I've got a job from an integrator who is fitting out a flow bench for one university lab. The lab studies how small swimmers drift sideways when they run close to a wall, and needs a magnetic helical swimming microrobot, a few millimetres long and with nothing attached to it. It has to settle on the tank floor by itself and swim there in silicone oil of 1 Pa s, and in a water-based xanthan gum solution on other days. The coil rig is already there: a rotating field of 10 mT, 1 to 9 Hz, either direction. Their controller assumes that a right-handed turn about the forward axis drives it forward.

It goes into the tank through a straight 3 mm port, and the close-up camera frame takes 6.5 mm of length. Keep it under 20 mg so it doesn't press too hard on the film of liquid under it. At 9 Hz they want at least 1 mm/s along its own axis, forwards and backwards. The sideways drift is what they measure, so don't fight it, but wobble spoils the data: in a steady field it should lie within 5 degrees of square to the field. It must take a week in the gum without rusting. Technicians will handle it with fine tweezers, and I want us to inspect the inside of every one under the microscope without cutting it open.

We'd make about 50 a year. You know our shop: micro 3D printing, one technician at a bench, and no budget for moulds. This is a mid-priced lab item. Repeatability comes before saving the last bit of cost, but I don't want hours of fiddling on each one.

The designer's answer:

**What the liquid and the rig ask for**

The field supplies the power, so the swimmer needs only a magnet that follows it and a shape that turns spin into travel. The hard case is 9 Hz in 1 Pa s oil, right on the floor, where drag is highest. The other loads are small, except for tweezers.

The swimmer must also sink. That rules out a float, and makes the floor the place where drag and speed count.

**One rigid body, with the magnet in a ball**

Head and tail turn as one, with no joint, bearing or gearing. The head could be a slim cylinder round the magnet, which would have less drag. But a head thinner than the coil would drop to the floor and pitch the swimmer nose down. A ball as wide as the coil keeps the spin axis level, 1.2 mm above the floor.

I make both 2.4 mm across. The port would allow more, but drag torque grows with the cube of size. At 2.7 mm it would be 1.42 times as high, more than the magnet can give at 9 Hz. With the same pocket, a 2.0 mm ball would leave only 0.13 mm of wall behind the drill point.

**Enough torque to keep step**

The magnet is the rotor of a synchronous motor, and the lab's coils are the stator. Its poles must lie across the spin axis; poled along the axis, it would give no spin.

I choose a bought N52 neodymium cylinder, 1.0 mm across and 1.2 mm long. Its moment is remanence times volume over the magnetic constant: 1.43 T × 0.93 mm³ gives about 1.06 mA m². In 10 mT that is 10.6 µN m.

The ball alone needs 8πµa³ω, or 0.27 µN m for each hertz in open oil. With the tail and the nearby floor I estimate 0.86 to 1.06 µN m a hertz, still to be tested. At 9 Hz the upper figure asks for 9.5 µN m, so the margin is about a tenth.

- A 1.0 × 1.0 mm magnet gives 8.9 µN m and, at the upper drag figure, would lose step at about 8.4 Hz.
- A 1.2 × 1.2 mm magnet adds about 2.6 mg to a swimmer whose volumes already sum to 17.9 mg, and takes it past 20 mg.

**A tail that fits the camera frame**

The tail is a single right-handed filament, so a right-handed turn about the nose direction drives it head first, as the controller expects. It has two free turns at 1.6 mm pitch. A third turn would bring the length to 7.15 mm, beyond the frame.

The filament is 0.55 mm thick and runs on a 0.925 mm radius, which leaves about 1 mm open between turns. A central stem would stiffen the tail, but the liquid doesn't ask for one: even if the whole 10.6 µN m went through the root, the stress would be 0.0106 N mm over 0.0163 mm³, or 0.65 MPa.

Handling sets the thickness. A nudge of 0.1 N across the tip acts 3.2 mm from the root, which gives 0.32 N mm and about 20 MPa, before any stress concentration. At 0.4 mm thick the same nudge would give over 50 MPa, more than the roughly 45 MPa I allow as the resin's strength.

The root winds on for another 3/8 turn and curves 0.25 mm inward, so that its end is buried in the ball. A 0.05 mm fillet blends the join.

**Holding the magnet square**

A cocked magnet makes the whole swimmer wobble. Its own weight won't keep it flat in wet epoxy: the Earth's vertical field of about 45 µT tips it with 48 nN m, against some 26 nN m from its weight.

So the pocket has to guide it. A printed hole of this size varies too much. I print a 0.9 mm pilot and drill it to 1.05 mm, +0.025/0. The magnet then has 0.05 mm of play and can tilt 2.7°. The largest bore with the thinnest magnet allows 5.2°, so the epoxy also cures in a steady, level 2 mT field. Against that, the Earth's field tips the poles by only 45/2000, or 1.3°.

The drill's 118° cone is the seat. The magnet's rear edge rests on it, which puts the magnet in the middle of the ball without a separate stop.

In so close a bore the magnet would act as a piston on the epoxy. Three round vents, 0.25 mm wide and 0.1 mm deep, let air and spare epoxy past it, and leave more than three quarters of the bore's circumference as guide. They also key the bond.

**Keeping the gum off the alloy**

The magnet is nickel plated. Clear two-part epoxy fills the gap round it and covers its front by 0.4 mm, with a crown 0.05 mm proud of the nose. The bond carries very little: 10.6 µN m over the magnet's side is under 0.01 MPa. A press fit would load the thin wall and leave the mouth open to water.

**Printing fifty a year**

Moulding the corkscrew would need an unscrewing core, which 50 a year can't pay for. The body is printed in clear resin on a micro printer. Clear resin also lets us see bubbles and the magnet's seat.

It prints lying on its side. Each turn is then an arch that carries itself, and only the head and two crests start in the air and need posts. Standing it nose down would put more shallow underside on the tail. The nose is cut off 1.0 mm from the centre, which leaves a round mouth 1.33 mm across. It narrows as a cone from the rim to the bore, and leads the magnet in.

**Assembly and service**

1. Wash and cure the print. Free the tail's posts first, then hold the head and remove its posts.
2. Clamp the head in a split acetal nest, drill to the depth stop, flush, and check with go and no-go pins.
3. Stand it nose up, wet the pocket with epoxy, and push the magnet slowly down to its seat with a non-magnetic pin. It has no wrong end and needs no clocking.
4. Fill the mouth, clear the bubbles, and cure in the 2 mT field.
5. Check it under the microscope, then in a steady and a turning field.

There is no cable, cell or board. A damaged swimmer is replaced, not repaired.

**Check against the brief**

- **3 mm port:** met. It is 2.4 mm across, with 0.3 mm clear on each side.
- **6.5 mm length:** met, at 5.55 mm including the epoxy crown.
- **20 mg:** met. I specify a nominal 17 mg; summing the volumes gives just under 18 mg.
- **Settles on the floor:** met in oil with the tail as drawn. It weighs about 80 µN in oil, against an estimated thrust under 40 µN at 9 Hz.
- **1 to 9 Hz both ways in 10 mT:** to be tested. I expect it to keep step to about 10 Hz, but near that limit it may yaw when reversed. How far it yaws tail first at 9 Hz has to be worked out before release.
- **1 mm/s along its axis at 9 Hz:** likely missed. I estimate 1.6 mm/s head first and nearly 1.3 mm/s tail first. That counts on more advance a turn than the 0.1 mm I expect at 3 Hz, which would give only 0.9 mm/s and, in the same ratio, about 0.7 mm/s tail first, and in oil this thick a turn carries it no further at 9 Hz if the film stays the same. Before release the tail needs a second right-handed filament opposite the first, both at a longer pitch than the 1.6 mm drawn below but within the tail's present length, and must reach 1 mm/s in oil, forwards and backwards. That can take some of the torque margin and adds thrust, so it must also be shown to keep step and stay on the floor at 9 Hz. It must stay under 20 mg too: a second filament just like the first would add over 3 mg to the present 18 mg, so the longer pitch has to save length of filament as well. The model below still has only the single filament, at 1.6 mm pitch.
- **Right-handed turn drives it forward:** met by the hand of the helix.
- **Square within 5°:** to be tested on every piece. The bore alone misses at its worst limits; with the curing field I expect about 2°.
- **Settling and swimming in gum, and a week in it without rust:** to be tested.
- **Tweezers:** to be tested, and by the head only. The tail is safe to only about 0.1 N across its tip: the 0.05 mm root fillet roughly doubles the 20 MPa, to about 40 MPa against the 45 MPa I allow. The lab must be asked whether its technicians can keep to the head.
- **Inspection:** met, through clear resin and epoxy.
- **Fifty a year without moulds:** met.
- **Repeatability:** not shown. Every bore is gauged, but the spread in advance and drift from piece to piece has to be measured.
- **Mid price and bench time:** not costed. The cost of a piece and the technician's time on it are still to be added up.

The weak spots stay open. The thick, tight coil slips, and on the floor makes about a tenth of its pitch each turn at best. On the floor the sideways drift is several times the advance, about 0.8 mm a turn at 3 Hz, so the tank needs room to the side. The wall is only about 0.2 mm outside the front ends of the vents, and the nose rim runs out to an edge. Whether both stand up to the drill and the tweezers needs working out; if they don't, the vents must be shallower and the rim blunter.

design.py (build123d, millimetres) builds the pieces and their assembly, and ends with product, the parts list, where each made piece names the folder of its shop programs. Its other words: bodies: what moves as one, the first standing still; joins: how the copies of a body hold; rolls: how it runs on the floor; order: each copy with the way it comes from, and how far; show: about six seconds of the product at work; spins: how it spins; along: threaded on before the wire is fixed; in_place: wound, tied or threaded where it sits; yearly: how many are made in a year; spec: the ratings, loads, sizes and flows of such a product; balances: it walks, flies, swims or balances; tolerances: datums, sizes and fits that matter, by piece.

FILE: design.py
"""Magnetic helical swimming microrobot: a ball head with a magnet in it, and a corkscrew tail.

Every piece has its origin at the centre of the head, with +X along the spin axis toward the nose.
"""

import math

from build123d import *


# Head
HEAD_D = 2.4
NOSE_X = 1.0  # where the mouth of the pocket cuts the ball flat
AXIS_Z = HEAD_D / 2  # head and tail lie on the floor together

# Tail: one start, right-handed
COIL_D = HEAD_D  # over the filament
FILAMENT_D = 0.55  # safe for 0.1 N across the tip and 0.35 N along the axis: handle by the head only
COIL_R = (COIL_D - FILAMENT_D) / 2
PITCH = 1.6
FREE_TURNS = 2
TIP_X = -4.25
TIP_ANGLE = -71  # about X, from +Y toward +Z
TIP_ROUND = 0.1
ROOT_TURNS = 0.375  # the root winds on into the far side of the head
ROOT_SINK = 0.25  # toward the axis, so that its end is buried
ROOT_BLEND = 0.05
POINTS_A_TURN = 24

# Magnet, in the middle of the head
MAGNET_D = 1.0  # ground to within 0.02
MAGNET_L = 1.2
MAGNET_EDGE = 0.05

# Pocket: printed small and drilled to size. Its close bore holds the magnet square while the epoxy sets,
# within 2.7 degrees (5.2 with the largest bore and the thinnest magnet).
POCKET_D = 1.05
POCKET_OVERSIZE = 0.025  # the most
POCKET_DEPTH = 1.55  # at the full diameter
POCKET_WALL = (0, POCKET_D / 2, 0)
DRILL_POINT = 118  # its cone is the magnet's seat
SEAT_SLOPE = 1 / math.tan(math.radians(DRILL_POINT / 2))
APEX_X = NOSE_X - POCKET_DEPTH - SEAT_SLOPE * POCKET_D / 2
LEAD_IN = 0.3  # deep, out to the rim of the nose
MOUTH_D = 2 * math.sqrt((HEAD_D / 2) ** 2 - NOSE_X**2)

# Round vents along the bore let air and spare epoxy out past the magnet, and key the bond.
VENTS = 3
VENT_D = 0.25
VENT_DEPTH = 0.1
VENT_L = 1.2  # between its round ends, from the lead-in back into the seat

# Seating and bond
SEAT_BED = 0.005  # the magnet's edge beds this far into the drilled seat
MAGNET_X = APEX_X + SEAT_SLOPE * (MAGNET_D / 2 - MAGNET_EDGE) - SEAT_BED  # its rear face
PLUG_CROWN = 0.05  # the cured epoxy stands this far proud of the nose

# It sinks (80 micronewtons in silicone oil) and swims along the floor, on a film of about 0.05.
# Travel there at 3 Hz in 1 Pa s, for each right-handed turn about +X:
ADVANCE = 0.1  # head first
DRIFT = -0.8  # along Y, the way a ball would roll
SHOW_TURNS = 8


def filament_centre(turns):
    """The middle of the filament, so many turns from the tip: a true helix, then the root curving inward."""
    into_root = max(turns - FREE_TURNS, 0) / ROOT_TURNS
    radius = COIL_R - ROOT_SINK * into_root**2
    angle = math.radians(TIP_ANGLE + 360 * turns)
    return Vector(TIP_X + PITCH * turns, radius * math.cos(angle), radius * math.sin(angle))


def pocket(bore_d=POCKET_D):
    """The room in the head, about X: seat, bore, lead-in, a shallow crown over the mouth, and the vents."""
    crown_r = ((MOUTH_D / 2) ** 2 + PLUG_CROWN**2) / (2 * PLUG_CROWN)
    lead_in = LEAD_IN * (MOUTH_D - bore_d) / (MOUTH_D - POCKET_D)
    vent_axis = Axis((NOSE_X - LEAD_IN - VENT_L / 2, 0, POCKET_D / 2 + VENT_DEPTH - VENT_D / 2), (1, 0, 0))
    with BuildPart() as vent:
        with BuildSketch(Plane(vent_axis.position)):
            SlotCenterToCenter(VENT_L, VENT_D)
            split(bisect_by=Plane.XZ)
        revolve(axis=vent_axis)

    with BuildPart() as room:
        with BuildSketch():
            with BuildLine():
                wall = Polyline(
                    (NOSE_X + PLUG_CROWN, 0),
                    (APEX_X, 0),
                    (APEX_X + SEAT_SLOPE * bore_d / 2, bore_d / 2),
                    (NOSE_X - lead_in, bore_d / 2),
                    (NOSE_X, MOUTH_D / 2),
                )
                RadiusArc(wall @ 1, wall @ 0, crown_r)
            make_face()
        revolve(axis=Axis.X)
        add([vent.part.rotate(Axis.X, 360 * k / VENTS) for k in range(VENTS)])
    return room.part


def make_body(bore_d=POCKET_D):
    """Head and tail, printed as one; with a smaller bore, the print before it is drilled."""
    steps = round((FREE_TURNS + ROOT_TURNS) * POINTS_A_TURN)
    with BuildPart() as body:
        # Tail, its tip cut square and rounded
        with BuildLine() as path:
            Spline([filament_centre(k / POINTS_A_TURN) for k in range(steps + 1)])
        with BuildSketch(Plane(path.line @ 0, z_dir=path.line % 0)):
            Circle(FILAMENT_D / 2)
        sweep(path=path.line, is_frenet=True)
        tip = body.faces().filter_by(GeomType.PLANE).sort_by(Axis.X)[0]
        fillet(tip.edges(), TIP_ROUND)

        # Head, blended into the root
        Sphere(HEAD_D / 2, rotation=(0, -90, 0))
        fillet(body.edges(Select.NEW), ROOT_BLEND)

        # Nose and magnet pocket
        split(bisect_by=Plane.YZ.offset(NOSE_X), keep=Keep.BOTTOM)
        add(pocket(bore_d), mode=Mode.SUBTRACT)
    return body.part


def make_magnet():
    """The rotor: a bought neodymium cylinder whose poles lie across the spin axis."""
    with BuildPart() as magnet:
        with BuildSketch(Plane.YZ.offset(MAGNET_X)):
            Circle(MAGNET_D / 2)
        extrude(amount=MAGNET_L)
        chamfer(magnet.edges().filter_by(GeomType.CIRCLE), MAGNET_EDGE)
    return magnet.part


def make_epoxy_seal():
    """One drop of epoxy as cured: it bonds the magnet all round and plugs the mouth."""
    with BuildPart() as seal:
        add(pocket())
        add(make_magnet(), mode=Mode.SUBTRACT)
    return seal.part


if __name__ == "__main__":
    lying = Location((0, 0, AXIS_Z))
    assembly = Compound(children=[
        lying * make_body(),  # Body-1
        lying * make_magnet(),  # Magnet-1
        lying * make_epoxy_seal(),  # Epoxy seal-1
    ])

# The swimmer is one rigid link, with no joint, cable, board or cell. Its magnet is the rotor of a synchronous
# motor whose stator is the laboratory's coil rig, which is separate equipment.
# Drive: a field of 10 mT, turning either way at 1 to 9 Hz. The moment is 1.06 mA m2, so the torque is
# 10.6 micronewton metres; on the floor in 1 Pa s the drag is 0.86 to 1.06 a hertz, so it keeps step to 10 Hz.
# In 1.35 Pa s it keeps step to 7 Hz, and in 1 Pa s on a rig of only 6 mT to 6 Hz. It does not hover.
product = {
    "name": "Magnetic helical swimming microrobot",
    "yearly": 50,
    "pieces": {
        "Body": {"folder": "body", "material": "resin", "finish": "clear"},
        "Magnet": {"bought": "neodymium cylinder magnet 1 x 1.2, N52, nickel plated, magnetised across its diameter",
                   "material": "neodymium", "finish": "nickel", "grams": 0.007},
        "Epoxy seal": {"bought": "clear two-part epoxy resin, 1 microlitre",
                       "material": "epoxy resin", "finish": "clear", "grams": 0.0008},
    },
    "bodies": {"swimmer": ["Body-1", "Magnet-1", "Epoxy seal-1"]},
    "joins": [["Magnet-1", "Body-1", "glue"], ["Epoxy seal-1", "Body-1", "glue"], ["Epoxy seal-1", "Magnet-1", "glue"]],
    "balances": True,  # it swims
    # The field turns the whole swimmer, and it does not coast as a top does
    "spins": {"axis": [1, 0, 0], "at": [0, 0, AXIS_Z]},
    # It has no wheels and swims rather than rolls: thrust and wall drift carry it diagonally over the floor
    "rolls": {"along": list(Vector(ADVANCE, DRIFT, 0).normalized()), "wheels": []},
    "order": [
        {"put": ["Body-1"]},
        {"put": ["Magnet-1"], "from": [1, 0, 0], "travel": 2 * POCKET_DEPTH},
        # Part of the epoxy wets the pocket before the magnet goes in, so that no air is trapped
        # It cures nose up in the acetal drilling nest, without its steel bush, in a steady level field of 2 mT from
        # the coil rig. That outweighs the Earth's field, so the poles set within about 2 degrees of square.
        {"put": ["Epoxy seal-1"], "in_place": "poured"},
    ],
    "show": [
        {"move": {"spin": 360 * SHOW_TURNS, "roll": math.hypot(ADVANCE, DRIFT) * SHOW_TURNS}, "seconds": 3, "steady": True},
        {"move": {"spin": 0, "roll": 0}, "seconds": 3, "steady": True},
    ],
    "spec": {
        "size": [5.55, HEAD_D, COIL_D],
        "grams": 0.017,
        "use": "wet",
    },
    # The bore is the only fit, and is the datum. Every one is tried with go and no-go pin gauges.
    "tolerances": {"Body": {"datums": [POCKET_WALL], "features": [{"at": POCKET_WALL, "size": [0, POCKET_OVERSIZE]}]}},
}
